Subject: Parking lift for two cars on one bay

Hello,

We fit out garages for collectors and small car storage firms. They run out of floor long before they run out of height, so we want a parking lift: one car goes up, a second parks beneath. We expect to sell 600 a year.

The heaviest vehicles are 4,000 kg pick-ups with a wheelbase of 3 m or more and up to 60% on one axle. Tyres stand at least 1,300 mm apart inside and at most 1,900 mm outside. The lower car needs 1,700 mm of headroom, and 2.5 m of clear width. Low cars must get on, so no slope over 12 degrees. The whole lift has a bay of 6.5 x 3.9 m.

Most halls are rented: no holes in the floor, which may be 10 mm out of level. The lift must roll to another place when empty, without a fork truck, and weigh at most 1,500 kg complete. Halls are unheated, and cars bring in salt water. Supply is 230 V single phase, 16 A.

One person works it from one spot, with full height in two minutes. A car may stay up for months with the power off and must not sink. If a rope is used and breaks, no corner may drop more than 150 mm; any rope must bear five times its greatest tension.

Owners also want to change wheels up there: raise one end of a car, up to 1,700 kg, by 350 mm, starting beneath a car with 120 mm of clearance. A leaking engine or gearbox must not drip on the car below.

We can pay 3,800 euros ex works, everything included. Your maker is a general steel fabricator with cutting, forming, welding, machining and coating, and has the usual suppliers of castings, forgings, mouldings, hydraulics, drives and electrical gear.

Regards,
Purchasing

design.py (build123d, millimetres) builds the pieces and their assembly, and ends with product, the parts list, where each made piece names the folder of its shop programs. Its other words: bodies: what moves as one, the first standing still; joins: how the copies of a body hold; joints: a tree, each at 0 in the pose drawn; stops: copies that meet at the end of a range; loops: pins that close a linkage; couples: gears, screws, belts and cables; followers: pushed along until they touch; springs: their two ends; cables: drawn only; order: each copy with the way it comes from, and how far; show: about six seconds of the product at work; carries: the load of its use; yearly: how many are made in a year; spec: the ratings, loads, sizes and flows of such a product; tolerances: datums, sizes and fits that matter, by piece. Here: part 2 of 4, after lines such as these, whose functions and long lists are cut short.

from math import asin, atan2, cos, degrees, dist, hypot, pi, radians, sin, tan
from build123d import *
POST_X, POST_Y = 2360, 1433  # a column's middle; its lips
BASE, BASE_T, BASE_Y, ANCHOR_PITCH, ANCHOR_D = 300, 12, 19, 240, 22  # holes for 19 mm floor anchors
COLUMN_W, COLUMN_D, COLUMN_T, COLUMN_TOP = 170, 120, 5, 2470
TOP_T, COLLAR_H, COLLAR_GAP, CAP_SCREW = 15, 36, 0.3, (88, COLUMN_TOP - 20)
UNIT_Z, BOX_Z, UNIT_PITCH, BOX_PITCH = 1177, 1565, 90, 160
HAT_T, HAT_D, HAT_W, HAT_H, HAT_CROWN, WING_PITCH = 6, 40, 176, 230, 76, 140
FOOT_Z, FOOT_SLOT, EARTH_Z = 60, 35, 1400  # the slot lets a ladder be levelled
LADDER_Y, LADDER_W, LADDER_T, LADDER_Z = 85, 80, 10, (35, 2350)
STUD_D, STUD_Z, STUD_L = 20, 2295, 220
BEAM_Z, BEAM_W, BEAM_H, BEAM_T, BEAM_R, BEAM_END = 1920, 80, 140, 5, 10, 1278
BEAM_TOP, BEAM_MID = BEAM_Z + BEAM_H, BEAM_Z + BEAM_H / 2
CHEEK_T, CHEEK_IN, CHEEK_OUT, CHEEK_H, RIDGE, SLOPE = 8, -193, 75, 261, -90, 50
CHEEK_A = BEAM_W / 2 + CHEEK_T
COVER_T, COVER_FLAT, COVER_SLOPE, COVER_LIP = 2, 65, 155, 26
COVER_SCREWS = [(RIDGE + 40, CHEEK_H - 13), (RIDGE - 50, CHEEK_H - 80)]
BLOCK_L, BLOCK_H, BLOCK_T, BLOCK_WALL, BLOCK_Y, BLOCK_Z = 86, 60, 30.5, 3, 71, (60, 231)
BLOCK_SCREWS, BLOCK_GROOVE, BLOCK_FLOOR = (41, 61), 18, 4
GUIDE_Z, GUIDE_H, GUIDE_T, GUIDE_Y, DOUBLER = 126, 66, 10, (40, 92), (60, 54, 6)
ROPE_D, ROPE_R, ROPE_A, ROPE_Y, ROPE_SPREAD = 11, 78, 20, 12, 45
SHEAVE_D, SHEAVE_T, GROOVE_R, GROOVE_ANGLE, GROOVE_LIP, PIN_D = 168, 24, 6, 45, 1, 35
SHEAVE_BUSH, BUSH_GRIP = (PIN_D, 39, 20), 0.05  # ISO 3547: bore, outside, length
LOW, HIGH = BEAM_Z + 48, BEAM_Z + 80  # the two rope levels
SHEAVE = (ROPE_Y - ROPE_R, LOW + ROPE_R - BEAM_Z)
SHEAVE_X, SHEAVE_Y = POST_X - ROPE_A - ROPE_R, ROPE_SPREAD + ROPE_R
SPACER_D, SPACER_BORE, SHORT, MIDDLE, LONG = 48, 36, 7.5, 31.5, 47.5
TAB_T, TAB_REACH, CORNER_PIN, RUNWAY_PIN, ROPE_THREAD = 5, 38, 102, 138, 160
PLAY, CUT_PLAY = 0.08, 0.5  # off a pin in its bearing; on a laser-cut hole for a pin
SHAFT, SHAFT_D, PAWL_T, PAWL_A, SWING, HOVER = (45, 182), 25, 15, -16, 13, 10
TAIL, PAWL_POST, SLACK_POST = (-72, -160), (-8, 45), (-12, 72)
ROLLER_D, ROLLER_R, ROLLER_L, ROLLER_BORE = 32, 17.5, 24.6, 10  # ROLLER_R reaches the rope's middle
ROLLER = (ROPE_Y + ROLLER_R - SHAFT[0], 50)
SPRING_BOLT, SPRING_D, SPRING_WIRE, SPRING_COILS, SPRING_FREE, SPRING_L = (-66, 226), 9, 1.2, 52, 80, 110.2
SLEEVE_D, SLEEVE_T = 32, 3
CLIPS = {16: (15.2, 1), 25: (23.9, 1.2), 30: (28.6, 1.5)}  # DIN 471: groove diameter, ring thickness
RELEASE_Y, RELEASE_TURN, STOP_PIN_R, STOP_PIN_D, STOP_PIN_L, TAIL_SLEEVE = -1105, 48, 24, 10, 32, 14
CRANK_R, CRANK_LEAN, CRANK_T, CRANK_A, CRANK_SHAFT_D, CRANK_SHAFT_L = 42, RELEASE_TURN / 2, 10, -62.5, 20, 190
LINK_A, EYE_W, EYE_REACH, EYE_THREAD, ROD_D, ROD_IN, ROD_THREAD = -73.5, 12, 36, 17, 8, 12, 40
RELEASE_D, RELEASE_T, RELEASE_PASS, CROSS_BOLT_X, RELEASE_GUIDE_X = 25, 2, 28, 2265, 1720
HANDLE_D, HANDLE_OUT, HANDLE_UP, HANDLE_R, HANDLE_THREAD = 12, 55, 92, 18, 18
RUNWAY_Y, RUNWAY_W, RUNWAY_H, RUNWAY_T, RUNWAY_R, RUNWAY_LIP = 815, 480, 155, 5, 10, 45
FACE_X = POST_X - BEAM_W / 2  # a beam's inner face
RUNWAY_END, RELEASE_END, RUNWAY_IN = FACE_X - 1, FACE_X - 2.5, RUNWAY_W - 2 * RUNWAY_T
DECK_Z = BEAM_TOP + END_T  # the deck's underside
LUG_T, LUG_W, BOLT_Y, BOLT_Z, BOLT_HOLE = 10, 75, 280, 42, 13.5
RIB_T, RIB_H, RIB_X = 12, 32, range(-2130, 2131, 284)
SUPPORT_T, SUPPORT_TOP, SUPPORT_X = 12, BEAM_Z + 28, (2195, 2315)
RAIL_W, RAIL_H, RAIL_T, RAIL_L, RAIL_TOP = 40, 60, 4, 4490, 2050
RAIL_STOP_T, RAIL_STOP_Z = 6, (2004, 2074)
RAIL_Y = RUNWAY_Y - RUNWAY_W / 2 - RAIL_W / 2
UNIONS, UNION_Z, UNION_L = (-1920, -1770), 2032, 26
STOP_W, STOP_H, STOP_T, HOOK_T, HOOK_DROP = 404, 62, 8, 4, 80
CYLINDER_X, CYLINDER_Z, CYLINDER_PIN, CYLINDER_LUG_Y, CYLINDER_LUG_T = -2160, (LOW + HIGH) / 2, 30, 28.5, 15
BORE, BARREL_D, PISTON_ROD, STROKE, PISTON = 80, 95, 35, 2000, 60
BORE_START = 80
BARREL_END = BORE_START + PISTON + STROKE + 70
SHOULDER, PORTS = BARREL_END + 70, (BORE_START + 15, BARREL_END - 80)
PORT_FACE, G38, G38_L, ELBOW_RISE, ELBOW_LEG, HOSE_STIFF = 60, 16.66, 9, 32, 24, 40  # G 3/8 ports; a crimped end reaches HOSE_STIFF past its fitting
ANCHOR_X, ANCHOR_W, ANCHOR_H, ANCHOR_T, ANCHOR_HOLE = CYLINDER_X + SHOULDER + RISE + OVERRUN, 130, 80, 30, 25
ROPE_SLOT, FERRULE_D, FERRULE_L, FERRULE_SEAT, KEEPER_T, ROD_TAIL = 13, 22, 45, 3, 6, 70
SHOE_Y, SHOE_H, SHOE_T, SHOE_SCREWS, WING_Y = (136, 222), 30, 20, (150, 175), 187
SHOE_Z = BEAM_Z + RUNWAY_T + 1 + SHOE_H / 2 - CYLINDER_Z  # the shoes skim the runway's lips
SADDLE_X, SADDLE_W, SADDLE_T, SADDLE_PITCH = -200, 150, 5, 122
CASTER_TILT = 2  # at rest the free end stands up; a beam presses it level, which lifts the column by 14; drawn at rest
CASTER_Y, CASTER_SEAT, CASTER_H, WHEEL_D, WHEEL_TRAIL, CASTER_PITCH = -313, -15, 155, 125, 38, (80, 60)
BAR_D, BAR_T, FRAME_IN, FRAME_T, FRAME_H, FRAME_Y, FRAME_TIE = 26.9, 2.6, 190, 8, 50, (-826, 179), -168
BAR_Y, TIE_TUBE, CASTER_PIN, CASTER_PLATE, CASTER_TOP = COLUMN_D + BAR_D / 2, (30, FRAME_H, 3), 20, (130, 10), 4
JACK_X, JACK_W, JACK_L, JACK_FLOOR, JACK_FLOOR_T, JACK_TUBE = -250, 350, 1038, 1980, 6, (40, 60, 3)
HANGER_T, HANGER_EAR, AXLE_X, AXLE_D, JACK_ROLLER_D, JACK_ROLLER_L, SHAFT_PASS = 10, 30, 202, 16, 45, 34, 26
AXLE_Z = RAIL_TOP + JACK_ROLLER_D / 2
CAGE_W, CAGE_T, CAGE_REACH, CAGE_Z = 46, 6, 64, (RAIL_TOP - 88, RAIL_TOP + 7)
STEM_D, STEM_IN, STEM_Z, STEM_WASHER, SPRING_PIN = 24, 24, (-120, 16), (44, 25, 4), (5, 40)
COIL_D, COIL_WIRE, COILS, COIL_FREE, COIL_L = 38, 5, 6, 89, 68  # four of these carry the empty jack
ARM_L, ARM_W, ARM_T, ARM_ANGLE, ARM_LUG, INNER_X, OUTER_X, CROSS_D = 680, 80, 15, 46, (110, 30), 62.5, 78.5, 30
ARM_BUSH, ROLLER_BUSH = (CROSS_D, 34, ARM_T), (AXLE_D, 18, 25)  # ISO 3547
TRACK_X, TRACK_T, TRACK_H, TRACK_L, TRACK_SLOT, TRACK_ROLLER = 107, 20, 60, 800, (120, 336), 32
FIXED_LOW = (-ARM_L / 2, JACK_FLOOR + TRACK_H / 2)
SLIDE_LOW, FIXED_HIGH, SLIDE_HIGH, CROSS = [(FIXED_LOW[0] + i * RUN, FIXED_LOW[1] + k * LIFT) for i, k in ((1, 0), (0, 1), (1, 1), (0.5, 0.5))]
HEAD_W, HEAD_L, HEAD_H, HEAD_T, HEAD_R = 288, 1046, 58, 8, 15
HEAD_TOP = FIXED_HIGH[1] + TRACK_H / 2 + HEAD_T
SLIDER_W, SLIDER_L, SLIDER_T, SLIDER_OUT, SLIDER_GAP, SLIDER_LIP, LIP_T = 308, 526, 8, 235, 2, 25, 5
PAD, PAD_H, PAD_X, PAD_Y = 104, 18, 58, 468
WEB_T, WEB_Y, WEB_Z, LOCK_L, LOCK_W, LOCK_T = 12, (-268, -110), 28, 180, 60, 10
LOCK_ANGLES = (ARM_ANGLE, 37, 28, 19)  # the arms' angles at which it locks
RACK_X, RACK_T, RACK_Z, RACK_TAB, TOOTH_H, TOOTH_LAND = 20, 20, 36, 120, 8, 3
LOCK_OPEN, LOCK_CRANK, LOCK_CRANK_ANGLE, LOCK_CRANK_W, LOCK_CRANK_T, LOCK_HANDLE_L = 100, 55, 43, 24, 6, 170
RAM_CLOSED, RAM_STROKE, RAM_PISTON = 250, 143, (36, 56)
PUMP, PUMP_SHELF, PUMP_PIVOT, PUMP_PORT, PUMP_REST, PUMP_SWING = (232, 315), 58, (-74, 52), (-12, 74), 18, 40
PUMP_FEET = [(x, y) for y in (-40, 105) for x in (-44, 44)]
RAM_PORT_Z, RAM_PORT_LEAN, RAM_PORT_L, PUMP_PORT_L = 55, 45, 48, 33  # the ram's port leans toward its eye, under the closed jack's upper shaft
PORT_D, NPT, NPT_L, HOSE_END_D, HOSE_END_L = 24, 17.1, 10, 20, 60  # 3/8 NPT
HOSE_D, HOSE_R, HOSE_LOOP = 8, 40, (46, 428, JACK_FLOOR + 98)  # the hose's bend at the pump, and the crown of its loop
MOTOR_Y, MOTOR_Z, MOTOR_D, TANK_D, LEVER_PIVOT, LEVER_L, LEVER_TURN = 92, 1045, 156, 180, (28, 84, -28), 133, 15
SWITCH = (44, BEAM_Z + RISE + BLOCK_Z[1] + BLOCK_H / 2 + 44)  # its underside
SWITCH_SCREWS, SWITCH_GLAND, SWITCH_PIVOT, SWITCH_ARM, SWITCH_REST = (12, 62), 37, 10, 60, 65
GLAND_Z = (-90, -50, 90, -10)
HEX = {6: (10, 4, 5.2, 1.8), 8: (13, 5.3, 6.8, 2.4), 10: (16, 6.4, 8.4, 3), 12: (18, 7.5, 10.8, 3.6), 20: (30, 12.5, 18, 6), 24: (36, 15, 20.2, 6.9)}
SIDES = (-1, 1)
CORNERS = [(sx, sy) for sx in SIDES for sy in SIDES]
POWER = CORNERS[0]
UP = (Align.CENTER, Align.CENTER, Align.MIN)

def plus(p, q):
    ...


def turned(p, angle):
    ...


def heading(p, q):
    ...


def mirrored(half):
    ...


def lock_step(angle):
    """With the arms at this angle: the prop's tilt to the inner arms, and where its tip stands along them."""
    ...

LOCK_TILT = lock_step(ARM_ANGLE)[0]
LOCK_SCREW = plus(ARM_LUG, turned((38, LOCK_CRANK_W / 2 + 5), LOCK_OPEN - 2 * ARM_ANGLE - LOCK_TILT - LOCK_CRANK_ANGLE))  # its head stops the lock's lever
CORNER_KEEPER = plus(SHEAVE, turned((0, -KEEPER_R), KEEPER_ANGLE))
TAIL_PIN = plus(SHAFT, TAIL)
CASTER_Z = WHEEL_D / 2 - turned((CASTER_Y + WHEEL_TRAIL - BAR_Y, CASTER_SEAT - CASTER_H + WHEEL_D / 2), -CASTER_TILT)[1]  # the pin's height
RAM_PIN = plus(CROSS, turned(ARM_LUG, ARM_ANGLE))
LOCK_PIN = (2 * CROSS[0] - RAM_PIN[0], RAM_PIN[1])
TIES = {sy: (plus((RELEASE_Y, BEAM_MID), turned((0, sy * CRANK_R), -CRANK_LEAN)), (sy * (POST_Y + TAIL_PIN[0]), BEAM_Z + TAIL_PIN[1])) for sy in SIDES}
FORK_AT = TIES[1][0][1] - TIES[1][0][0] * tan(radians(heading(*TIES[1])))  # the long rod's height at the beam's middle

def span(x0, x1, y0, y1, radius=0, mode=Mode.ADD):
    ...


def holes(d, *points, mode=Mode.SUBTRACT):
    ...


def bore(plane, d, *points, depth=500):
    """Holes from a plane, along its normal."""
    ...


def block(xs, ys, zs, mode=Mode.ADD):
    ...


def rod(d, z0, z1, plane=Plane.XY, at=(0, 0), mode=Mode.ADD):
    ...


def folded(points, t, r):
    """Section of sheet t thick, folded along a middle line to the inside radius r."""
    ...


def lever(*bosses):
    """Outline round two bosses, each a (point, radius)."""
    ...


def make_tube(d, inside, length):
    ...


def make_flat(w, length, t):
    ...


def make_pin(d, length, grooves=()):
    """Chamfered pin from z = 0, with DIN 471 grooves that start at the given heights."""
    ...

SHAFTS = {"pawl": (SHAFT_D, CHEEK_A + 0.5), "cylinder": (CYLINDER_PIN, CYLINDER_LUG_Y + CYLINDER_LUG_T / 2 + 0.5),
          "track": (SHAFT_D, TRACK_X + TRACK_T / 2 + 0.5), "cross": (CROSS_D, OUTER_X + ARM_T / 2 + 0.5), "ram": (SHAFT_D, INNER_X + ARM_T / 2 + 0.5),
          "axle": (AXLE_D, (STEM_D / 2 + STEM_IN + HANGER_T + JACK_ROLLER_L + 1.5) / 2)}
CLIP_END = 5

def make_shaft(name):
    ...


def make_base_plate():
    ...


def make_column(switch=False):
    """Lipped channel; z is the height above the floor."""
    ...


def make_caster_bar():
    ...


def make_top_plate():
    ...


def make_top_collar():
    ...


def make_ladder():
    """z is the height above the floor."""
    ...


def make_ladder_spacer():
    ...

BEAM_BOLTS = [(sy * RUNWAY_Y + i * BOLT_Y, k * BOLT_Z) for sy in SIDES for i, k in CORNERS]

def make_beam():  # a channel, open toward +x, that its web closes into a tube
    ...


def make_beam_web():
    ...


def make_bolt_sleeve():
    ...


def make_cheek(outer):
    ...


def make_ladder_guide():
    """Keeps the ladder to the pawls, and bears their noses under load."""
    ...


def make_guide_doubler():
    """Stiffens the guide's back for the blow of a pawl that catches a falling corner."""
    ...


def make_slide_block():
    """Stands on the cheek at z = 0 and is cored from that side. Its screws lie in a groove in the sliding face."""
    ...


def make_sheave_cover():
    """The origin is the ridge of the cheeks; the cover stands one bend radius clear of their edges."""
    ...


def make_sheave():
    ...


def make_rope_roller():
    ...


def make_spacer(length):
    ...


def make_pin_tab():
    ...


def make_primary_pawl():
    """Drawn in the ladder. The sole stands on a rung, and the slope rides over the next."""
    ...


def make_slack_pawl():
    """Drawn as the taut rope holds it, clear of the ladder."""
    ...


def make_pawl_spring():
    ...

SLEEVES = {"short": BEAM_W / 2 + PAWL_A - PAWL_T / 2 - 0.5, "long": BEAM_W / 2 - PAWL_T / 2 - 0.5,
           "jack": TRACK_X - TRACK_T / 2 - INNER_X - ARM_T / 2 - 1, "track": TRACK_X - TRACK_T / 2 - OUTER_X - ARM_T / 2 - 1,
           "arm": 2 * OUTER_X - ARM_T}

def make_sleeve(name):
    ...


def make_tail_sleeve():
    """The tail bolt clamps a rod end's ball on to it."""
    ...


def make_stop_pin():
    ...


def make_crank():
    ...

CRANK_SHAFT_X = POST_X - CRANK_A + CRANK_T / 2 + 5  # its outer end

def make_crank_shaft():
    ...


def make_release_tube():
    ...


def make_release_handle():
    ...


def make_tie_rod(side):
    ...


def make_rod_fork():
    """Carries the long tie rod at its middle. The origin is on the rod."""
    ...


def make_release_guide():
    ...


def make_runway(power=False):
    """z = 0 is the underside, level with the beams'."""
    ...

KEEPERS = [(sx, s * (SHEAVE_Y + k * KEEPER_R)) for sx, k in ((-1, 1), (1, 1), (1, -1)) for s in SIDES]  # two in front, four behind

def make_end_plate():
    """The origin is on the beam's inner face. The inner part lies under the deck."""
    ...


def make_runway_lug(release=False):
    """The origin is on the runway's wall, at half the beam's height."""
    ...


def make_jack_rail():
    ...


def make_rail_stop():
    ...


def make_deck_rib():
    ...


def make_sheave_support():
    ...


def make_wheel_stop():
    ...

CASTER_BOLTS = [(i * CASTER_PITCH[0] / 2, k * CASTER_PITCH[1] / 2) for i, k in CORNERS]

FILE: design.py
def make_spring_cage():
    """Guides a roller's stem. The origin is on the hanger's inner face; z is the height above the floor."""
    low, high, back = CAGE_Z[0] + CAGE_T / 2, CAGE_Z[1] - CAGE_T / 2, CAGE_T / 2 - CAGE_REACH
    with BuildPart() as cage:
        with BuildSketch(Plane.YZ):
            add(folded([(0, low), (back, low), (back, high), (0, high)], CAGE_T, 8))
        extrude(amount=CAGE_W / 2, both=True)
        bore(Plane.XY.offset(CAGE_Z[0]), STEM_D + CUT_PLAY, (0, -STEM_IN))
    return cage.part


COIL_Z = CAGE_Z[1] - CAGE_T - COIL_L - AXLE_Z  # the spring's foot, from the axle
STEM_PIN_Z = COIL_Z - STEM_WASHER[2] - SPRING_PIN[0] / 2

def make_roller_stem():
    """The origin is on the axle."""
    with BuildPart() as stem:
        rod(STEM_D, *STEM_Z)
        bore(Plane.XZ.offset(-STEM_D), AXLE_D, (0, 0))
        bore(Plane.YZ.offset(-STEM_D), SPRING_PIN[0], (0, STEM_PIN_Z))
    return stem.part


def make_roller_spring():
    return make_tube(COIL_D, COIL_D - 2 * COIL_WIRE, COIL_L)


def make_jack_roller():
    with BuildPart() as roller:
        add(make_tube(JACK_ROLLER_D, ROLLER_BUSH[1], JACK_ROLLER_L))
        chamfer(roller.edges().filter_by(GeomType.CIRCLE), 0.5)
    return roller.part


def make_jack_track():
    with BuildPart() as track:
        with BuildSketch(Plane.YZ):
            RectangleRounded(TRACK_L, TRACK_H, 3)
            holes(SHAFT_D + CUT_PLAY, (FIXED_LOW[0], 0))
            with Locations((sum(TRACK_SLOT) / 2, 0)):
                SlotCenterToCenter(TRACK_SLOT[1] - TRACK_SLOT[0], TRACK_ROLLER + 0.4, mode=Mode.SUBTRACT)
        extrude(amount=TRACK_T / 2, both=True)
    return track.part


def make_jack_tie():
    return make_flat(2 * TRACK_X - TRACK_T, TRACK_H, HANGER_T)


def make_jack_arm():
    with BuildPart() as arm:
        with BuildSketch(Plane.YZ):
            for s in SIDES:
                add(lever(((s * (ARM_L / 2 - 100), 0), ARM_W / 2), ((s * ARM_L / 2, 0), 27)))
            Rectangle(ARM_L - 200, ARM_W)
            holes(56, ARM_LUG, mode=Mode.ADD)
            holes(SHAFT_D, (-ARM_L / 2, 0), (ARM_L / 2, 0), ARM_LUG)
            holes(ARM_BUSH[1], (0, 0))
            holes(6, LOCK_SCREW)
        extrude(amount=ARM_T / 2, both=True)
    return arm.part


def make_arm_web():
    with BuildPart() as web:
        with BuildSketch():
            Rectangle(2 * INNER_X - ARM_T, WEB_Y[1] - WEB_Y[0])
            with GridLocations(2 * RACK_X, 0, 2, 1):  # for the racks' tabs
                Rectangle(RACK_T + CUT_PLAY, RACK_TAB + CUT_PLAY, mode=Mode.SUBTRACT)
        extrude(amount=WEB_T)
    return web.part


def make_lock_stop():
    """A rack on the arms' web. Each tooth's face is square to the prop, which rides over their backs as the jack rises."""
    teeth = []
    for tilt, tip in map(lock_step, LOCK_ANGLES):
        foot = (tip - 0.3, RACK_Z)
        top = plus(foot, turned((0, TOOTH_H), tilt))
        teeth += [foot, top, plus(top, (-TOOTH_LAND, 0))]
    start, end = WEB_Y[1] - 6, WEB_Y[0] + 6
    with BuildPart() as rack:
        with BuildSketch(Plane.YZ):
            Polygon((start, WEB_Z), (start, RACK_Z), *teeth[:-1], (end, teeth[-1][1]), (end, WEB_Z), align=None)
            span((start + end - RACK_TAB) / 2, (start + end + RACK_TAB) / 2, WEB_Z - WEB_T, WEB_Z)
        extrude(amount=RACK_T / 2, both=True)
    return rack.part


HUB_L, LOCK_HALF = SLEEVES["arm"] - 2, OUTER_X + ARM_T / 2 + 0.5


def make_lock_hub():
    with BuildPart() as hub:
        add(Pos(0, 0, -HUB_L / 2) * make_tube(SLEEVE_D, SHAFT_D, HUB_L))
        bore(Plane.YZ.offset(-SLEEVE_D), SPRING_PIN[0], (0, 0))
    return hub.part


def make_lock_shaft(cross_hole=True):
    """A circlip at z = 0, the hub pinned to its middle, the lever welded to its far end."""
    with BuildPart() as shaft:
        add(make_pin(SHAFT_D, CLIP_END + 2 * LOCK_HALF + LOCK_CRANK_T, [CLIP_END - CLIPS[SHAFT_D][1] - 0.1]))
        if cross_hole:
            bore(Plane.YZ.offset(-SHAFT_D), SPRING_PIN[0], (0, CLIP_END + LOCK_HALF))
    return shaft.part


def make_lock_lever():
    with BuildPart() as crank:
        with BuildSketch(Plane.YZ):
            with Locations((-LOCK_CRANK / 2, 0)):
                SlotCenterToCenter(LOCK_CRANK, LOCK_CRANK_W)
            holes(40, (0, 0), mode=Mode.ADD)
            holes(SHAFT_D + 0.2, (0, 0))
            holes(HANDLE_D + 0.2, (-LOCK_CRANK, 0))
        extrude(amount=LOCK_CRANK_T)
    return crank.part


def make_lock_handle():
    """Reaches out past the jack's side, on the side of the pump. M12 at its end, for the knob."""
    return make_tube(HANDLE_D, 0, LOCK_HANDLE_L)


def make_lock_prop():
    """As wide as its hub at the root, so that the shaft is loaded next to the arms."""
    root, hub = HUB_L / 2 - 1, -SLEEVE_D / 2
    with BuildPart() as prop:
        with BuildSketch():
            Polygon(*mirrored([(root, hub), (root, hub - 15), (LOCK_W / 2, -LOCK_L / 2), (LOCK_W / 2, -LOCK_L)])[::-1], align=None)
        extrude(amount=LOCK_T / 2, both=True)
    return prop.part


STOP_SCREW = (SLIDER_L / 2, -44)  # from the head's top


def make_jack_head():
    t, side = HEAD_T, HEAD_W / 2 - HEAD_T / 2
    with BuildPart() as head:
        with BuildSketch(Plane.XZ):
            add(folded(mirrored([(side, -t / 2), (side, -HEAD_H)]), t, HEAD_R))
        extrude(amount=HEAD_L / 2, both=True)
        bore(Plane.YZ.offset(-HEAD_W), SHAFT_PASS, *[plus(p, (0, -HEAD_TOP)) for p in (FIXED_HIGH, SLIDE_HIGH)], depth=HEAD_W)
        with BuildSketch(Plane.YZ):  # the extensions' stop screws run in these
            with Locations(*[(s * (STOP_SCREW[0] + 1 + SLIDER_OUT / 2), STOP_SCREW[1]) for s in SIDES]):
                SlotOverall(SLIDER_OUT + 8, 10)
        extrude(amount=HEAD_W, mode=Mode.SUBTRACT)
    return head.part


def make_jack_extension():
    t, side = SLIDER_T, (SLIDER_W - SLIDER_T) / 2
    with BuildPart() as slider:
        with BuildSketch(Plane.XZ):
            add(folded(mirrored([(side, t / 2), (side, -HEAD_H - SLIDER_GAP)]), t, HEAD_R))
        extrude(amount=SLIDER_L / 2, both=True)
        bore(Plane.YZ, 8, (0, STOP_SCREW[1]))
    return slider.part


def make_extension_lip():  # hooks under the head
    return make_flat(SLIDER_LIP, SLIDER_L, LIP_T)


def make_extension_cap():
    with BuildPart() as cap:
        with BuildSketch(Plane.XZ):
            span(-SLIDER_W / 2, SLIDER_W / 2, -HEAD_H - SLIDER_GAP - LIP_T, SLIDER_T, LIP_T)
        extrude(amount=LIP_T / 2, both=True)
    return cap.part


def make_jack_pad():
    with BuildPart() as pad:
        with BuildSketch():
            RectangleRounded(PAD, PAD, 6)
        extrude(amount=PAD_H, taper=3)
        fillet(pad.edges().group_by(Axis.Z)[-1], 2)
    return pad.part


# Standard parts
def make_hexagon(flats, z0, z1):
    with BuildPart() as hexagon:
        with BuildSketch(Plane.XY.offset(z0)):
            RegularPolygon(flats / 2, 6, major_radius=False)
        extrude(amount=z1 - z0)
    return hexagon.part

def make_bolt(m, length):  # ISO 4017
    with BuildPart() as bolt:
        add(make_hexagon(HEX[m][0], 0, HEX[m][1]))
        rod(m, -length, 0)
    return bolt.part


def make_nut(m, lock=False):  # ISO 4032; with a nylon insert ISO 10511, in M24 ISO 7040
    flats, _, high, insert = HEX[m]
    with BuildPart() as nut:
        add(make_hexagon(flats, 0, high))
        if lock:
            with Locations((0, 0, high)):
                Cone(0.47 * flats, 0.4 * flats, insert, align=UP)
        bore(Plane.XY, m, (0, 0))
    return nut.part


def make_thin_nut(m, flats, high):
    with BuildPart() as nut:
        add(make_hexagon(flats, 0, high))
        bore(Plane.XY, m, (0, 0))
    return nut.part


def make_screw(m, length, head, high, dome=0, shoulder=(0, 0)):
    """Round-headed screw; a shoulder (ISO 7379) stands between z = 0 and the head."""
    top = shoulder[1] + high
    with BuildPart() as screw:
        rod(head, shoulder[1], top)
        if dome:
            chamfer(screw.edges().filter_by(GeomType.CIRCLE).sort_by(Axis.Z)[-1], dome)
        add(make_hexagon(0.6 * m, top - high / 2, top), mode=Mode.SUBTRACT)
        rod(m, -length, 0)
        if shoulder[0]:
            rod(shoulder[0] - 0.04, 0, shoulder[1])
    return screw.part


def make_circlip(d):  # DIN 471
    groove, t = CLIPS[d]
    with BuildPart() as clip:
        with BuildSketch():
            holes(groove + 4.8, (0, 0.6), mode=Mode.ADD)
            span(-6, 6, -groove / 2 - 4, 0)
            holes(groove, (0, 0))
            span(-2, 2, -d, 0, mode=Mode.SUBTRACT)
        extrude(amount=t)
    return clip.part


def make_bush(inside, d, length):  # ISO 3547, about its middle
    with BuildPart() as bush:
        rod(d + BUSH_GRIP, -length / 2, length / 2)
        chamfer(bush.edges().filter_by(GeomType.CIRCLE), 0.4)
        bore(Plane.XY.offset(-length), inside, (0, 0))
    return bush.part

def make_spring_pin():  # ISO 8752, from z = 0 down
    d, length = SPRING_PIN
    with BuildPart() as pin:
        rod(d, -length, 0)
        chamfer(pin.edges().filter_by(GeomType.CIRCLE), 1, 0.5)
        bore(Plane.XY.offset(-length), d - 2, (0, 0))
        block((-0.3, 0.3), (-d, 0), (-length, 0), mode=Mode.SUBTRACT)
    return pin.part


def make_rod_end():  # ISO 12240-4, series K
    with BuildPart() as eye:
        with BuildSketch(Plane.YZ):
            add(lever(((0, 0), 12), ((EYE_REACH - EYE_THREAD, 0), 4)))
        extrude(amount=4.5, both=True)
        rod(11, 0.05 - EYE_W / 2, EYE_W / 2 - 0.05, Plane.YZ)
        rod(12.5, -EYE_REACH, EYE_THREAD + 1 - EYE_REACH, Plane.XZ)
        add(Plane.XZ * make_hexagon(14, -EYE_REACH, 5 - EYE_REACH))
        bore(Plane.XZ.offset(-EYE_REACH), ROD_D, (0, 0), depth=EYE_THREAD)
        bore(Plane.YZ.offset(-EYE_W), 8.05, (0, 0))
    return eye.part


def make_knob(m):
    with BuildPart() as knob:
        with Locations((0, 0, 17)):
            Sphere(20)
        split(bisect_by=Plane.XY)
        bore(Plane.XY, m, (0, 0), depth=21)
    return knob.part


def make_rope_stud():
    with BuildPart() as stud:  # M20 above z = 0, swaged on the rope below
        rod(20, 0, ROPE_THREAD)
        rod(24, -80, 0)
    return stud.part


def make_union():
    with BuildPart() as union:
        add(make_hexagon(24, 0, 8))
        rod(18, -UNION_L, 22)
        bore(Plane.XY.offset(-UNION_L), 8, (0, 0))
    return union.part


def make_port_elbow():
    """Stands on the port's face. Its lock nut sets the way that its leg, along x, points."""
    with BuildPart() as elbow:
        add(make_hexagon(22, 0, 8))
        rod(G38, -G38_L, ELBOW_RISE)
        block((-10, 10), (-9.5, 9.5), (ELBOW_RISE - 14, ELBOW_RISE + 10))
        rod(18, 0, ELBOW_LEG, Plane.YZ, (0, ELBOW_RISE))
        rod(8, -G38_L, ELBOW_RISE + 2, mode=Mode.SUBTRACT)
        bore(Plane.YZ, 7, (0, ELBOW_RISE))
    return elbow.part


def make_earth_lug():
    with BuildPart() as lug:
        with BuildSketch():
            add(lever(((0, 0), 5.5), ((11, 0), 2)))
            holes(6.4, (0, 0))
        extrude(amount=1)
        rod(5.5, 10, 18, Plane.YZ, (0, 3))
    return lug.part


def make_caster_pin():
    with BuildPart() as pin:
        rod(CASTER_PIN, -FRAME_IN - 2 * FRAME_T - 15, 0)
        rod(28, 0, 6)
    return pin.part


def make_caster_fork():
    axle = WHEEL_D / 2 - CASTER_H
    with BuildPart() as fork:
        with BuildSketch():
            RectangleRounded(100, 85, 8)
            holes(9, *CASTER_BOLTS)
        extrude(amount=-CASTER_TOP)
        rod(64, -22, -CASTER_TOP)
        for s in SIDES:
            with BuildSketch(Plane.YZ.offset(s * 25)):
                add(lever(((0, -40), 22), ((WHEEL_TRAIL, axle), 14)))
            extrude(amount=2, both=True)
        rod(12, -30, 30, Plane.YZ, (WHEEL_TRAIL, axle))
    return fork.part


def make_caster_wheel():
    with BuildPart() as wheel:
        rod(WHEEL_D, -22.5, 22.5, Plane.YZ)
        fillet(wheel.edges().filter_by(GeomType.CIRCLE), 8)
        bore(Plane.YZ.offset(-30), 12.2, (0, 0))
    return wheel.part


def make_cylinder_barrel():
    with BuildPart() as barrel:
        rod(BARREL_D, 50, BARREL_END, Plane.YZ)
        rod(60, -20, 20, Plane.XZ)
        block((0, 50), (-20, 20), (-25, 25))
        for x in PORTS:  # G 3/8
            rod(28, 0, PORT_FACE, Plane.XZ, (x, 0))
            bore(Plane.XZ.offset(PORT_FACE - G38_L - 3), G38, (x, 0))
            bore(Plane.XZ, 10, (x, 0))
        rod(BORE, BORE_START, BORE_START + PISTON + STROKE, Plane.YZ, mode=Mode.SUBTRACT)
        bore(Plane.YZ.offset(BORE_START), PISTON_ROD + 0.1, (0, 0), depth=BARREL_END)
        bore(Plane.XZ.offset(-20), CYLINDER_PIN + 0.2, (0, 0))
    return barrel.part


def make_cylinder_rod():
    with BuildPart() as piston:
        rod(BORE - 0.1, BORE_START, BORE_START + PISTON, Plane.YZ)
        rod(PISTON_ROD, BORE_START, SHOULDER, Plane.YZ)
        rod(24, SHOULDER, SHOULDER + ROD_TAIL, Plane.YZ)
    return piston.part


RAM_OUTLET = Pos(0, 0, RAM_PORT_Z) * Rot(-90 - RAM_PORT_LEAN, 0, 0) * Pos(0, 0, RAM_PORT_L)
PUMP_OUTLET = Pos(-PUMP_PORT_L, *PUMP_PORT) * Rot(0, -90, 0)


def hose_port(face, length):
    """A boss that ends at this face, tapped 3/8 NPT."""
    rod(PORT_D, -length, 0, Plane(face))
    bore(Plane(face).offset(-NPT_L - 2), NPT, (0, 0), depth=NPT_L + 2)
    bore(Plane(face).offset(-length), HOSE_D / 2, (0, 0), depth=length)


def make_hose_end():
    with BuildPart() as end:
        add(make_hexagon(22, 0, 12))
        rod(NPT, -NPT_L, 0)
        rod(HOSE_END_D, 0, HOSE_END_L)
        bore(Plane.XY.offset(-NPT_L), HOSE_D / 2, (0, 0))
    return end.part


def make_ram_barrel():
    with BuildPart() as barrel:
        rod(45, -HUB_L / 2, HUB_L / 2, Plane.YZ)
        rod(30, 0, 28)
        rod(58, 28, RAM_CLOSED - 27)
        hose_port(RAM_OUTLET, RAM_PORT_L)
        rod(45, RAM_PISTON[0], RAM_PISTON[1] + RAM_STROKE, mode=Mode.SUBTRACT)
        bore(Plane.XY.offset(RAM_PISTON[0]), 32.1, (0, 0))
        bore(Plane.YZ.offset(-100), SHAFT_D + 0.1, (0, 0))
    return barrel.part


def make_ram_rod():
    half = INNER_X - ARM_T / 2 - 1
    with BuildPart() as piston:
        rod(44.9, *RAM_PISTON)
        rod(32, RAM_PISTON[0], RAM_CLOSED)
        rod(45, -half, half, Plane.YZ, (0, RAM_CLOSED))
        bore(Plane.YZ.offset(-100), SHAFT_D + 0.1, (0, RAM_CLOSED))
    return piston.part


def make_hand_pump():
    with BuildPart() as pump:
        rod(70, -130, 0, Plane.XZ, (0, 42))  # reservoir
        block((-25, 25), (-60, 0), (4, 78))
        block((-5, 5), (-85, -60), (40, 64))
        y, z = plus(PUMP_PIVOT, turned((-30, -8), PUMP_REST))
        block((-11, 11), (y, -60), (20, z))  # the lever rests on this
        rod(26, 78, 92, at=(0, -40))  # release valve
        hose_port(PUMP_OUTLET, PUMP_PORT_L)
        for _, y in PUMP_FEET[::2]:
            block((-55, 55), (y - 13, y + 13), (0, 5))
            block((-20, 20), (y - 3, y + 3), (0, 42))
        bore(Plane.XY, 9, *PUMP_FEET, depth=5)
        bore(Plane.YZ.offset(-10), 10.2, PUMP_PIVOT, depth=20)
    return pump.part


def make_pump_lever():
    """It rests sloping down between the runways, and its whole stroke lies below the closed jack's pads."""
    with BuildPart() as handle:
        block((-11, 11), (-200, 8), (-8, 8))
        block((-5.5, 5.5), (-25, 8), (-8, 8), mode=Mode.SUBTRACT)
        rod(10, -11, 11, Plane.YZ)
        rod(28, 190, 310, Plane.XZ)
    return handle.part


def make_motor_pump():
    """The origin is the middle of the flange, between motor and manifold; -y faces the bracket."""
    with BuildPart() as motor:
        with BuildSketch():
            RectangleRounded(130, 130, 14)
        extrude(amount=20)
        rod(MOTOR_D, 228, 310)
        fillet(motor.edges().group_by(Axis.Z)[-1], 18)
        rod(MOTOR_D + 5, 228, 256)
        with BuildSketch(Plane.XY.offset(310)), PolarLocations(38, 12):  # the fan's grille
            Rectangle(36, 8)
        extrude(amount=-12, mode=Mode.SUBTRACT)
        rod(130, 20, 228)
        with BuildSketch(Plane.XY.offset(36)), PolarLocations(MOTOR_D / 2 - 10, 28):  # cooling fins
            Rectangle(20, 4)
        extrude(amount=186)
        for y0, y1, grow in ((55, 112, 0), (112, 127, 2)):  # terminal box and its lid
            with BuildSketch(Plane.XZ.offset(-y0)):
                span(-56 - grow, 56 + grow, 73 - grow, 226 + grow, 8)
            extrude(amount=y0 - y1)
        rod(30, -139, -127, Plane.XZ, (-10, 188))  # push button
        rod(22, -72, -56, Plane.YZ, (90, 200))  # cable gland
        for i, k in CORNERS:  # feet
            x, z = i * WING_PITCH / 2, UNIT_Z - MOTOR_Z + k * WING_PITCH / 2
            block(sorted((i * 30, x + i * 14)), (-MOTOR_Y, -40), (z - 15, z + 15))
            bore(Plane.XZ.offset(MOTOR_Y - 16), 8, (x, z), depth=16)
        with BuildSketch():  # manifold
            RectangleRounded(130, 130, 6)
        extrude(amount=-55)
        rod(120, -85, -55)
        rod(110, -97, -85)  # the tank's seat
        rod(116, -100, -97)
        for x in (-28, 28):  # check valve and lowering valve
            rod(28, -76, -65, Plane.XZ, (x, -28))
        block((LEVER_PIVOT[0] - 11, LEVER_PIVOT[0] + 11), (76, 93), (-37, -19))
        block((LEVER_PIVOT[0] - 6.5, LEVER_PIVOT[0] + 6.5), (76, 93), (-37, -19), mode=Mode.SUBTRACT)
        rod(6, LEVER_PIVOT[0] - 11, LEVER_PIVOT[0] + 11, Plane.YZ, LEVER_PIVOT[1:])
        rod(26, 65, 100, Plane.YZ, (-20, -28))  # relief valve
        for y in (-25, 25):  # pressure and return ports
            rod(22, -80, -65, Plane.YZ, (y, -28))
    return motor.part


def make_tank():
    with BuildPart() as tank:
        rod(TANK_D, -535, -105)
        fillet(tank.edges().filter_by(GeomType.CIRCLE), 22)
        rod(TANK_D + 4, -344, -336)
        rod(126, -105, -85)
        rod(TANK_D - 8, -515, -125, mode=Mode.SUBTRACT)
        rod(110, -125, -85, mode=Mode.SUBTRACT)
        rod(116, -100, -97, mode=Mode.SUBTRACT)
    return tank.part


def make_lowering_lever():
    with BuildPart() as handle:
        rod(14, -6, 6, Plane.YZ)
        rod(8, 0, LEVER_L)
        bore(Plane.YZ.offset(-6), 6.2, (0, 0))
    return handle.part


def make_control_box():
    """The origin is the middle of its back, which has four brass inserts."""
    with BuildPart() as box:
        for y0, y1, grow in ((0, 86, 0), (86, 107, 2)):  # body and lid
            with BuildSketch(Plane.XZ.offset(-y0)):
                RectangleRounded(160 + 2 * grow, 250 + 2 * grow, 8)
            extrude(amount=y0 - y1)
        chamfer(box.faces().sort_by(Axis.Y)[-1].edges(), 3)
        for z in GLAND_Z:  # cable glands
            rod(22, -96, -80, Plane.YZ, (25, z))
        bore(Plane.XZ.offset(-16), 8, *[(i * WING_PITCH / 2, k * WING_PITCH / 2) for i, k in CORNERS], depth=16)
    return box.part


def make_limit_switch():
    """The origin is on the column's wall, under the switch."""
    with BuildPart() as switch:
        block((0, 24), (-16, 16), (0, 74))
        rod(16, -20, 0, Plane.YZ, (0, SWITCH_GLAND))
        bore(Plane.YZ, 6, *[(0, z) for z in SWITCH_SCREWS], depth=9)
        rod(7, 24, 31, Plane.YZ, (0, SWITCH_PIVOT))
    return switch.part


def make_switch_lever():
    with BuildPart() as arm:
        with BuildSketch(Plane.YZ.offset(25)):
            add(lever(((0, 0), 7), ((SWITCH_ARM, 0), 3)))
            holes(16, (SWITCH_ARM, 0), mode=Mode.ADD)  # the roller
            holes(7.2, (0, 0))
        extrude(amount=6)
    return arm.part


# Places
def spot(c, a, point=(0, 0), z0=BEAM_Z):
    return Vector(c[0] * (POST_X - a), c[1] * (POST_Y + point[0]), z0 + point[1])


def upright(c, a=0, point=(0, 0), z0=BEAM_Z):
    """A piece drawn for the +y side, at a corner."""
    return Pos(spot(c, a, point, z0)) * Rot(0, 0, 0 if c[1] > 0 else 180)


def aim(point, z_dir, x_dir=None):
    return Location(Plane(origin=point, x_dir=x_dir, z_dir=z_dir))


def inward(c, way=1):
    return (-c[0] * way, 0, 0)


def outward(c, way=1):
    return (0, c[1] * way, 0)


def across(c, a, point, way, z0=BEAM_Z, x_dir=None):
    """A round piece at a corner, its axis toward the middle (way = 1) or away from it."""
    return aim(spot(c, a, point, z0), inward(c, way), x_dir or outward(c))


def under_deck(sx, s, z):
    """A point on the axis of one of the power runway's sheave pins."""
    return Vector(sx * SHEAVE_X, -RUNWAY_Y + s * SHEAVE_Y, z)


def at_end(sx, y, z):
    return Pos(sx * FACE_X, y, z) * Rot(0, 0, 0 if sx > 0 else 180)


def on_jack(x, point):
    return Vector(JACK_X + x, *point)


def on_caster(c, a, y, z=0):
    return upright(c, a, (BAR_Y, CASTER_Z), 0) * Rot(-CASTER_TILT, 0, 0) * Pos(0, y - BAR_Y, z)


def tie(c, along=0, turn=0):
    """On a corner's tie rod, so far from the crank pin."""
    start, end = TIES[c[1]]
    return Pos(c[0] * (POST_X - LINK_A), *start) * Rot(heading(start, end), 0, 0) * Pos(0, along, 0) * Rot(turn, 0, 0)


def spring_ends(c, slack):
    """Where a spring hooks on the fixed bolt and on a pawl's post."""
    a = (0 if slack else PAWL_A) - PAWL_T / 2 - 5
    bolt, post = spot(c, a, SPRING_BOLT), spot(c, a, plus(SHAFT, SLACK_POST if slack else PAWL_POST))
    way, middle = (post - bolt).normalized(), (post + bolt) / 2
    return middle - way * SPRING_L / 2, middle + way * SPRING_L / 2


def copies(piece, places):
    return [place * piece for place in places]


X, Y, Z = Vector(1, 0, 0), Vector(0, 1, 0), Vector(0, 0, 1)
TOP_Z = COLUMN_TOP + TOP_T
ROPE_STUD_Z = TOP_Z + 50 - ROPE_THREAD
BEAM_PLACES = [Pos(sx * POST_X, 0, BEAM_MID) * Rot(0, 90 + 90 * sx, 0) for sx in SIDES]
DECK_SHEAVES = [(-1, -1, HIGH), (-1, 1, LOW), (1, -1, LOW), (1, -1, HIGH), (1, 1, LOW), (1, 1, HIGH)]
SHEAVE_PLACES = [across(c, ROPE_A - SHEAVE_T / 2, SHEAVE, 1) for c in CORNERS] + [Pos(under_deck(sx, s, z - SHEAVE_T / 2)) for sx, s, z in DECK_SHEAVES]
CORNER_TABS = [across(c, CHEEK_A + TAB_T, SHEAVE, -1, x_dir=-Z) for c in CORNERS]
DECK_TABS = [aim(under_deck(sx, s, SUPPORT_TOP - SUPPORT_T - TAB_T), Z, -sx * X) for sx, s in CORNERS]
TAB_SCREW = Pos(TAB_REACH, 0, 0) * Rot(180, 0, 0)
BLOCK_PLACES = [across(c, s * CHEEK_A, (BLOCK_Y, z), s) for c in CORNERS for s in SIDES for z in BLOCK_Z]
BLOCK_SEATS = [p * Pos(y - BLOCK_Y, 0, BLOCK_FLOOR) for p in BLOCK_PLACES for y in BLOCK_SCREWS]
ROD_ENDS = [p for c in CORNERS for p in (tie(c), tie(c, dist(*TIES[c[1]]), 180))]
RUNWAY_BOLTS = [(sx, y, BEAM_MID + z) for sx in SIDES for y, z in BEAM_BOLTS]
LUGS = [(sx, sy, s) for sy in SIDES for sx, s in CORNERS]
LUG_PLACES = {(sx, sy, s): Pos(sx * (FACE_X - LUG_T / 2), sy * RUNWAY_Y + s * RUNWAY_W / 2, BEAM_MID) * Rot(0, 0, 90 - 90 * s) for sx, sy, s in LUGS}
RELEASE_LUGS = [(sx, -1, -1) for sx in SIDES]
PLAIN_LUGS = [lug for lug in LUGS if lug not in RELEASE_LUGS]
CASTER_PLACES = [on_caster(c, 0, CASTER_Y, CASTER_SEAT) for c in CORNERS]
WHEEL_PLACES = [p * Pos(0, WHEEL_TRAIL, WHEEL_D / 2 - CASTER_H) for p in CASTER_PLACES]
HATS = [upright(POWER, 0, (COLUMN_D, z), 0) for z in (UNIT_Z, BOX_Z)]
HAT_SEATS = [p * aim((0, 0, s * pitch / 2), Y) for p, pitch in zip(HATS, (UNIT_PITCH, BOX_PITCH)) for s in SIDES]
EARTH = aim(spot(POWER, 0, (COLUMN_D, EARTH_Z), 0), -Y, X)
BEHIND_WALL = Pos(0, 0, -COLUMN_T) * Rot(180, 0, 0)
UNIT = upright(POWER, 0, (COLUMN_D + HAT_D + MOTOR_Y, MOTOR_Z), 0)
LEVER = UNIT * Pos(LEVER_PIVOT) * Rot(-143, 0, 0)
BOX = HATS[1] * Pos(0, HAT_D, 0)
LIMIT = upright(POWER, COLUMN_W / 2 - COLUMN_T, SWITCH, 0)
SWITCH_LEVER = LIMIT * Pos(0, 0, SWITCH_PIVOT) * Rot(-SWITCH_REST, 0, 0)
CYLINDER = Pos(CYLINDER_X, -RUNWAY_Y, CYLINDER_Z)
ELBOWS = [CYLINDER * aim((x, -PORT_FACE, 0), -Y, (union - CYLINDER_X - x, 0, UNION_Z - CYLINDER_Z)) for x, union in zip(PORTS, UNIONS)]  # each faces its union
ANCHOR = aim((ANCHOR_X, -RUNWAY_Y, CYLINDER_Z), X, Y)
INNER = Pos(on_jack(0, CROSS)) * Rot(ARM_ANGLE, 0, 0)
OUTER = Pos(on_jack(0, CROSS)) * Rot(0, 0, 180) * Rot(ARM_ANGLE, 0, 0)
RAM = Pos(on_jack(0, SLIDE_LOW)) * Rot(heading(SLIDE_LOW, RAM_PIN) - 90, 0, 0)
HEAD = Pos(JACK_X, 0, HEAD_TOP)

STOP_SEATS = [HEAD * aim((SLIDER_W / 2, s * (STOP_SCREW[0] + 1), STOP_SCREW[1]), X) for s in SIDES]
HAND_PUMP = Pos(JACK_X + PUMP[0], PUMP[1], JACK_FLOOR)
PUMP_LEVER = HAND_PUMP * Pos(0, *PUMP_PIVOT) * Rot(PUMP_REST, 0, 0)
HOSE_ENDS = [HAND_PUMP * PUMP_OUTLET, RAM * RAM_OUTLET]
JACK_CORNERS = [Pos(on_jack(i * AXLE_X, (k * JACK_L / 2, 0))) * Rot(0, 0, 90 - 90 * k) for i, k in CORNERS]
STEMS = [p * Pos(0, -STEM_IN, AXLE_Z) for p in JACK_CORNERS]
JACK_AXLES = [p * aim((0, SHAFTS["axle"][1] - STEM_D / 2 - 0.5, 0), Y, X) for p in STEMS]  # the middle, between its clips
JACK_ROLLERS = [p * aim((0, HANGER_T + 0.5 + JACK_ROLLER_L / 2, AXLE_Z), Y, X) for p in JACK_CORNERS]
JACK_SHAFTS = [("track", p) for p in (FIXED_LOW, SLIDE_LOW, FIXED_HIGH, SLIDE_HIGH)] + [("ram", RAM_PIN), ("cross", CROSS)]
JACK_CLIPS = [aim(on_jack(s * SHAFTS[name][1], p), s * X, s * Y) for name, p in JACK_SHAFTS for s in SIDES]

ARMS = [p * Pos(s * x, 0, 0) for p, x in ((INNER, INNER_X), (OUTER, OUTER_X)) for s in SIDES]
LOCK = Pos(on_jack(0, LOCK_PIN)) * Rot(ARM_ANGLE + LOCK_TILT, 0, 0)
LOCK_AXIS, LOCK_LEVER = LOCK * aim((0, 0, 0), X, Z), LOCK * Pos(LOCK_HALF, 0, 0) * Rot(LOCK_CRANK_ANGLE, 0, 0)
LOCK_HANDLE = LOCK_LEVER * aim((0, -LOCK_CRANK, 0), X)
SADDLE = Pos(SADDLE_X, -RUNWAY_Y, CYLINDER_Z)
SHOE_SEATS = [ANCHOR * aim((s * y, SHOE_Z, ANCHOR_T - SHOE_T), -Z) for s in SIDES for y in SHOE_SCREWS]


def jack_shafts(name):
    return copies(make_shaft(name), [aim(on_jack(-SHAFTS[n][1] - CLIP_END, p), X) for n, p in JACK_SHAFTS if n == name])


if __name__ == "__main__":
    button_screw, small_screw, pan_screw = make_screw(8, 25, 14, 4.4, 3), make_screw(6, 12, 10.5, 3.3, 2.2), make_screw(6, 10, 12, 4.6, 2.4)
    short_screw, washer, spring_pin = make_screw(8, 16, 14, 4.4, 3), make_tube(12, 6.4, 1.6), make_spring_pin()
    clip, nut, lock_nut = make_circlip(SHAFT_D), make_nut(20), make_nut(8, True)
    assembly = Compound(children=[
        *copies(make_base_plate(), [upright(c, 0, (BASE_Y, 0), 0) for c in CORNERS]),  # Base plate
        upright(POWER, z0=0) * make_column(switch=True),  # Power column-1
        *copies(make_column(), [upright(c, z0=0) for c in CORNERS[1:]]),  # Column
        *copies(make_caster_bar(), [across(c, 1 - FRAME_IN / 2, (BAR_Y, CASTER_Z), 1, 0) for c in CORNERS]),  # Caster bar
        *copies(make_top_plate(), [upright(c, z0=COLUMN_TOP) for c in CORNERS]),  # Top plate
        *copies(make_top_collar(), [upright(c, z0=COLUMN_TOP) for c in CORNERS]),  # Top collar
        *copies(button_screw, [across(c, s * (COLUMN_W / 2 + COLUMN_T + COLLAR_GAP), CAP_SCREW, s, 0) for c in CORNERS for s in SIDES]),  # Cap screw
        *copies(lock_nut, [across(c, s * (COLUMN_W / 2 - COLUMN_T), CAP_SCREW, -s, 0) for c in CORNERS for s in SIDES]),  # Cap nut
        *copies(make_ladder(), [upright(c, 0, (LADDER_Y, 0), 0) for c in CORNERS]),  # Ladder
        *copies(make_tube(STUD_D, 0, STUD_L), [upright(c, 0, (LADDER_Y, STUD_Z), 0) for c in CORNERS]),  # Ladder stud
        *copies(nut, [upright(c, 0, (LADDER_Y, z), 0) for c in CORNERS for z in (COLUMN_TOP - HEX[20][2], TOP_Z)]),  # Ladder nut
        *copies(make_ladder_spacer(), [aim(spot(c, 0, (LADDER_Y + LADDER_T / 2, FOOT_Z), 0), outward(c)) for c in CORNERS]),  # Ladder spacer
        *copies(make_bolt(10, 45), [aim(spot(c, 0, (COLUMN_D, FOOT_Z), 0), outward(c)) for c in CORNERS]),  # Ladder bolt with thread lock
        *copies(make_rope_stud(), [upright(c, ROPE_A, (ROPE_Y, ROPE_STUD_Z), 0) for c in CORNERS]),  # Rope stud
        *copies(make_tube(37, 21, 3), [upright(c, ROPE_A, (ROPE_Y, TOP_Z), 0) for c in CORNERS]),  # Rope washer
        *copies(nut, [upright(c, ROPE_A, (ROPE_Y, z), 0) for c in CORNERS for z in (COLUMN_TOP - HEX[20][2], TOP_Z + 3, TOP_Z + 3 + HEX[20][2])]),  # Rope nut

        *copies(make_beam(), BEAM_PLACES),  # Beam
        *copies(make_beam_web(), BEAM_PLACES),  # Beam web
        *copies(make_bolt_sleeve(), [aim((sx * (FACE_X + BEAM_T), y, z), sx * X) for sx, y, z in RUNWAY_BOLTS]),  # Bolt sleeve
        *copies(make_cheek(outer=True), [upright(c, CHEEK_T / 2 - CHEEK_A) for c in CORNERS]),  # Outer cheek
        *copies(make_cheek(outer=False), [upright(c, CHEEK_A - CHEEK_T / 2) for c in CORNERS]),  # Inner cheek
        *copies(make_ladder_guide(), [upright(c, 0, (0, GUIDE_Z)) for c in CORNERS]),  # Ladder guide
        *copies(make_guide_doubler(), [aim(spot(c, 0, (GUIDE_Y[1] + GUIDE_T, GUIDE_Z)), outward(c), X) for c in CORNERS]),  # Guide doubler
        *copies(make_slide_block(), BLOCK_PLACES),  # Slide block
        *copies(washer, BLOCK_SEATS),  # Block washer
        *copies(small_screw, [p * Pos(0, 0, 1.6) for p in BLOCK_SEATS]),  # Block screw with thread lock
        *copies(make_sheave_cover(), [upright(c, 0, (RIDGE, CHEEK_H)) for c in CORNERS]),  # Sheave cover
        *copies(pan_screw, [across(c, s * (CHEEK_A + COVER_T), p, s) for c in CORNERS for s in SIDES for p in COVER_SCREWS]),  # Cover screw with thread lock

        *copies(make_sheave(), SHEAVE_PLACES),  # Sheave
        *copies(make_bush(*SHEAVE_BUSH), [p * Pos(0, 0, SHEAVE_T / 2) for p in SHEAVE_PLACES]),  # Sheave bush
        *copies(make_pin(PIN_D, CORNER_PIN), CORNER_TABS),  # Corner pin
        *copies(make_pin(PIN_D, RUNWAY_PIN), DECK_TABS),  # Runway pin
        *copies(make_pin_tab(), CORNER_TABS + DECK_TABS),  # Pin tab
        *copies(short_screw, [p * TAB_SCREW for p in CORNER_TABS + DECK_TABS]),  # Tab screw with thread lock
        *copies(make_spacer(SHORT), [across(c, BEAM_W / 2 - 0.25, SHEAVE, -1) for c in CORNERS] + [Pos(under_deck(sx, s, z - SHEAVE_T / 2 - SHORT - 0.25)) for sx, s, z in DECK_SHEAVES]),  # Short spacer
        *copies(make_spacer(MIDDLE), [Pos(under_deck(-1, -1, SUPPORT_TOP + 0.25)), Pos(under_deck(-1, 1, LOW + SHEAVE_T / 2 + 0.25))]),  # Middle spacer
        *copies(make_spacer(LONG), [across(c, 0.25 - BEAM_W / 2, SHEAVE, 1) for c in CORNERS] + [Pos(under_deck(sx, s, BEAM_TOP - LONG - 0.25)) for sx, s in CORNERS]),  # Long spacer
        *copies(make_bolt(8, 80), [aim((sx * SHEAVE_X, y - RUNWAY_Y, SUPPORT_TOP - SUPPORT_T), -Z) for sx, y in KEEPERS]),  # Rope keeper with thread lock
        *copies(make_bolt(8, 45), [across(c, CHEEK_A, CORNER_KEEPER, 1) for c in CORNERS]),  # Corner keeper with thread lock

        *copies(make_shaft("pawl"), [across(c, -SHAFTS["pawl"][1] - CLIP_END, SHAFT, 1) for c in CORNERS]),  # Pawl shaft
        *copies(clip, [across(c, s * SHAFTS["pawl"][1], SHAFT, s) for c in CORNERS for s in SIDES]),  # Pawl circlip
        *copies(make_primary_pawl(), [upright(c, PAWL_A, SHAFT) for c in CORNERS]),  # Primary pawl
        *copies(make_slack_pawl(), [upright(c, 0, SHAFT) for c in CORNERS]),  # Slack pawl
        *copies(make_sleeve("short"), [across(c, 0.25 - BEAM_W / 2, SHAFT, 1) for c in CORNERS]),  # Short sleeve
        *copies(make_sleeve("long"), [across(c, BEAM_W / 2 - 0.25, SHAFT, -1) for c in CORNERS]),  # Long sleeve
        *copies(make_rope_roller(), [across(c, ROPE_A - ROLLER_L / 2, plus(SHAFT, ROLLER), 1) for c in CORNERS]),  # Rope roller
        *copies(make_screw(8, 13, 16, 7, shoulder=(ROLLER_BORE, 25)), [across(c, PAWL_T / 2, plus(SHAFT, ROLLER), 1) for c in CORNERS]),  # Roller screw with thread lock
        *copies(make_screw(5, 9.5, 10, 4.5, shoulder=(6, 10)), [across(c, a - PAWL_T / 2, plus(SHAFT, p), -1) for c in CORNERS for a, p in ((PAWL_A, PAWL_POST), (0, SLACK_POST))]),  # Spring post with thread lock
        *copies(make_bolt(6, 110), [across(c, -CHEEK_A, SPRING_BOLT, -1) for c in CORNERS]),  # Spring bolt
        *copies(make_nut(6, True), [across(c, CHEEK_A, SPRING_BOLT, 1) for c in CORNERS]),  # Spring nut
        *copies(make_pawl_spring(), [aim(p, q - p, X.cross(q - p)) for c in CORNERS for p, q in (spring_ends(c, False), spring_ends(c, True))]),  # Pawl spring

        *copies(make_crank(), [Pos(sx * (POST_X - CRANK_A), RELEASE_Y, BEAM_MID) * Rot(-CRANK_LEAN, 0, 0) for sx in SIDES]),  # Crank
        *copies(make_crank_shaft(), [aim((sx * CRANK_SHAFT_X, RELEASE_Y, BEAM_MID), -sx * X, Z) for sx in SIDES]),  # Crank shaft
        aim((-RELEASE_END, RELEASE_Y, BEAM_MID), X, Z) * make_release_tube(),  # Release tube-1
        *copies(make_screw(8, 35, 13, 8), [Pos(sx * CROSS_BOLT_X, RELEASE_Y, BEAM_MID + RELEASE_D / 2) for sx in SIDES]),  # Cross bolt
        *copies(lock_nut, [aim((sx * CROSS_BOLT_X, RELEASE_Y, BEAM_MID - RELEASE_D / 2), -Z) for sx in SIDES]),  # Cross nut
        Pos(-CRANK_SHAFT_X, RELEASE_Y, BEAM_MID) * make_release_handle(),  # Release handle-1
        Pos(-CRANK_SHAFT_X - HANDLE_OUT, RELEASE_Y, BEAM_MID + HANDLE_UP - HANDLE_THREAD) * make_knob(HANDLE_D),  # Release knob-1
        *copies(make_tie_rod(-1), [tie((sx, -1), EYE_REACH - ROD_IN, -90) for sx in SIDES]),  # Short tie rod
        *copies(make_tie_rod(1), [tie((sx, 1), EYE_REACH - ROD_IN, -90) for sx in SIDES]),  # Long tie rod
        *copies(make_rod_fork(), [Pos(sx * (POST_X - LINK_A), 0, FORK_AT) * Rot(0, 0, 90 - 90 * sx) for sx in SIDES]),  # Rod fork
        *copies(make_rod_end(), ROD_ENDS),  # Rod end
        *copies(make_nut(8), [p * Pos(0, EYE_REACH, 0) * Rot(-90, 0, 0) for p in ROD_ENDS]),  # Rod nut
        *copies(make_screw(6, 11, 13, 5.5, shoulder=(8, EYE_W)), [aim((sx * (POST_X - CRANK_A + CRANK_T / 2), *TIES[sy][0]), sx * X) for sx, sy in CORNERS]),  # Crank pin with thread lock
        *copies(make_stop_pin(), [aim((sx * (FACE_X + BEAM_W - BEAM_T), RELEASE_Y + STOP_PIN_R, BEAM_MID), sx * X) for sx in SIDES]),  # Stop pin
        *copies(make_tail_sleeve(), [across(c, PAWL_A - PAWL_T / 2, TAIL_PIN, -1) for c in CORNERS]),  # Tail sleeve
        *copies(make_screw(8, 65, 13, 8), [across(c, LINK_A - EYE_W / 2, TAIL_PIN, -1) for c in CORNERS]),  # Tail bolt with thread lock

        Pos(0, -RUNWAY_Y, BEAM_Z) * make_runway(power=True),  # Power runway-1
        Pos(0, RUNWAY_Y, BEAM_Z) * make_runway(),  # Offside runway-1
        *copies(make_end_plate(), [at_end(sx, sy * RUNWAY_Y, BEAM_TOP) for sy in SIDES for sx in SIDES]),  # End plate
        *copies(make_runway_lug(), [LUG_PLACES[lug] for lug in PLAIN_LUGS]),  # Runway lug

        *copies(make_runway_lug(release=True), [LUG_PLACES[lug] for lug in RELEASE_LUGS]),  # Release lug
        *copies(make_release_guide(), [Pos(sx * RELEASE_GUIDE_X, RELEASE_Y, BEAM_MID) for sx in SIDES]),  # Release guide
        *copies(make_deck_rib(), [Pos(x, sy * RUNWAY_Y, DECK_Z) for sy in SIDES for x in RIB_X]),  # Deck rib
        *copies(make_jack_rail(), [Pos(0, sy * RAIL_Y, RAIL_TOP - RAIL_H / 2) * Rot(0, 0, 90) for sy in SIDES]),  # Jack rail
        *copies(make_rail_stop(), [aim((sx * RAIL_L / 2, sy * RAIL_Y, sum(RAIL_STOP_Z) / 2), sx * X, Z) for sy, sx in CORNERS]),  # Rail stop
        *copies(make_sheave_support(), [at_end(sx, -RUNWAY_Y, SUPPORT_TOP) for sx in SIDES]),  # Sheave support
        *copies(make_bolt(12, 110), [aim((sx * (FACE_X + BEAM_W + 2.5), y, z), sx * X) for sx, y, z in RUNWAY_BOLTS]),  # Runway bolt
        *copies(make_tube(24, 13, 2.5), [aim((sx * (FACE_X + BEAM_W), y, z), sx * X) for sx, y, z in RUNWAY_BOLTS]),  # Runway washer
        *copies(make_nut(12, True), [aim((sx * (FACE_X - LUG_T), y, z), -sx * X) for sx, y, z in RUNWAY_BOLTS]),  # Runway nut
        *copies(make_wheel_stop(), [Pos(-FACE_X - BEAM_W - STOP_T / 2, sy * RUNWAY_Y, DECK_Z) for sy in SIDES]),  # Wheel stop
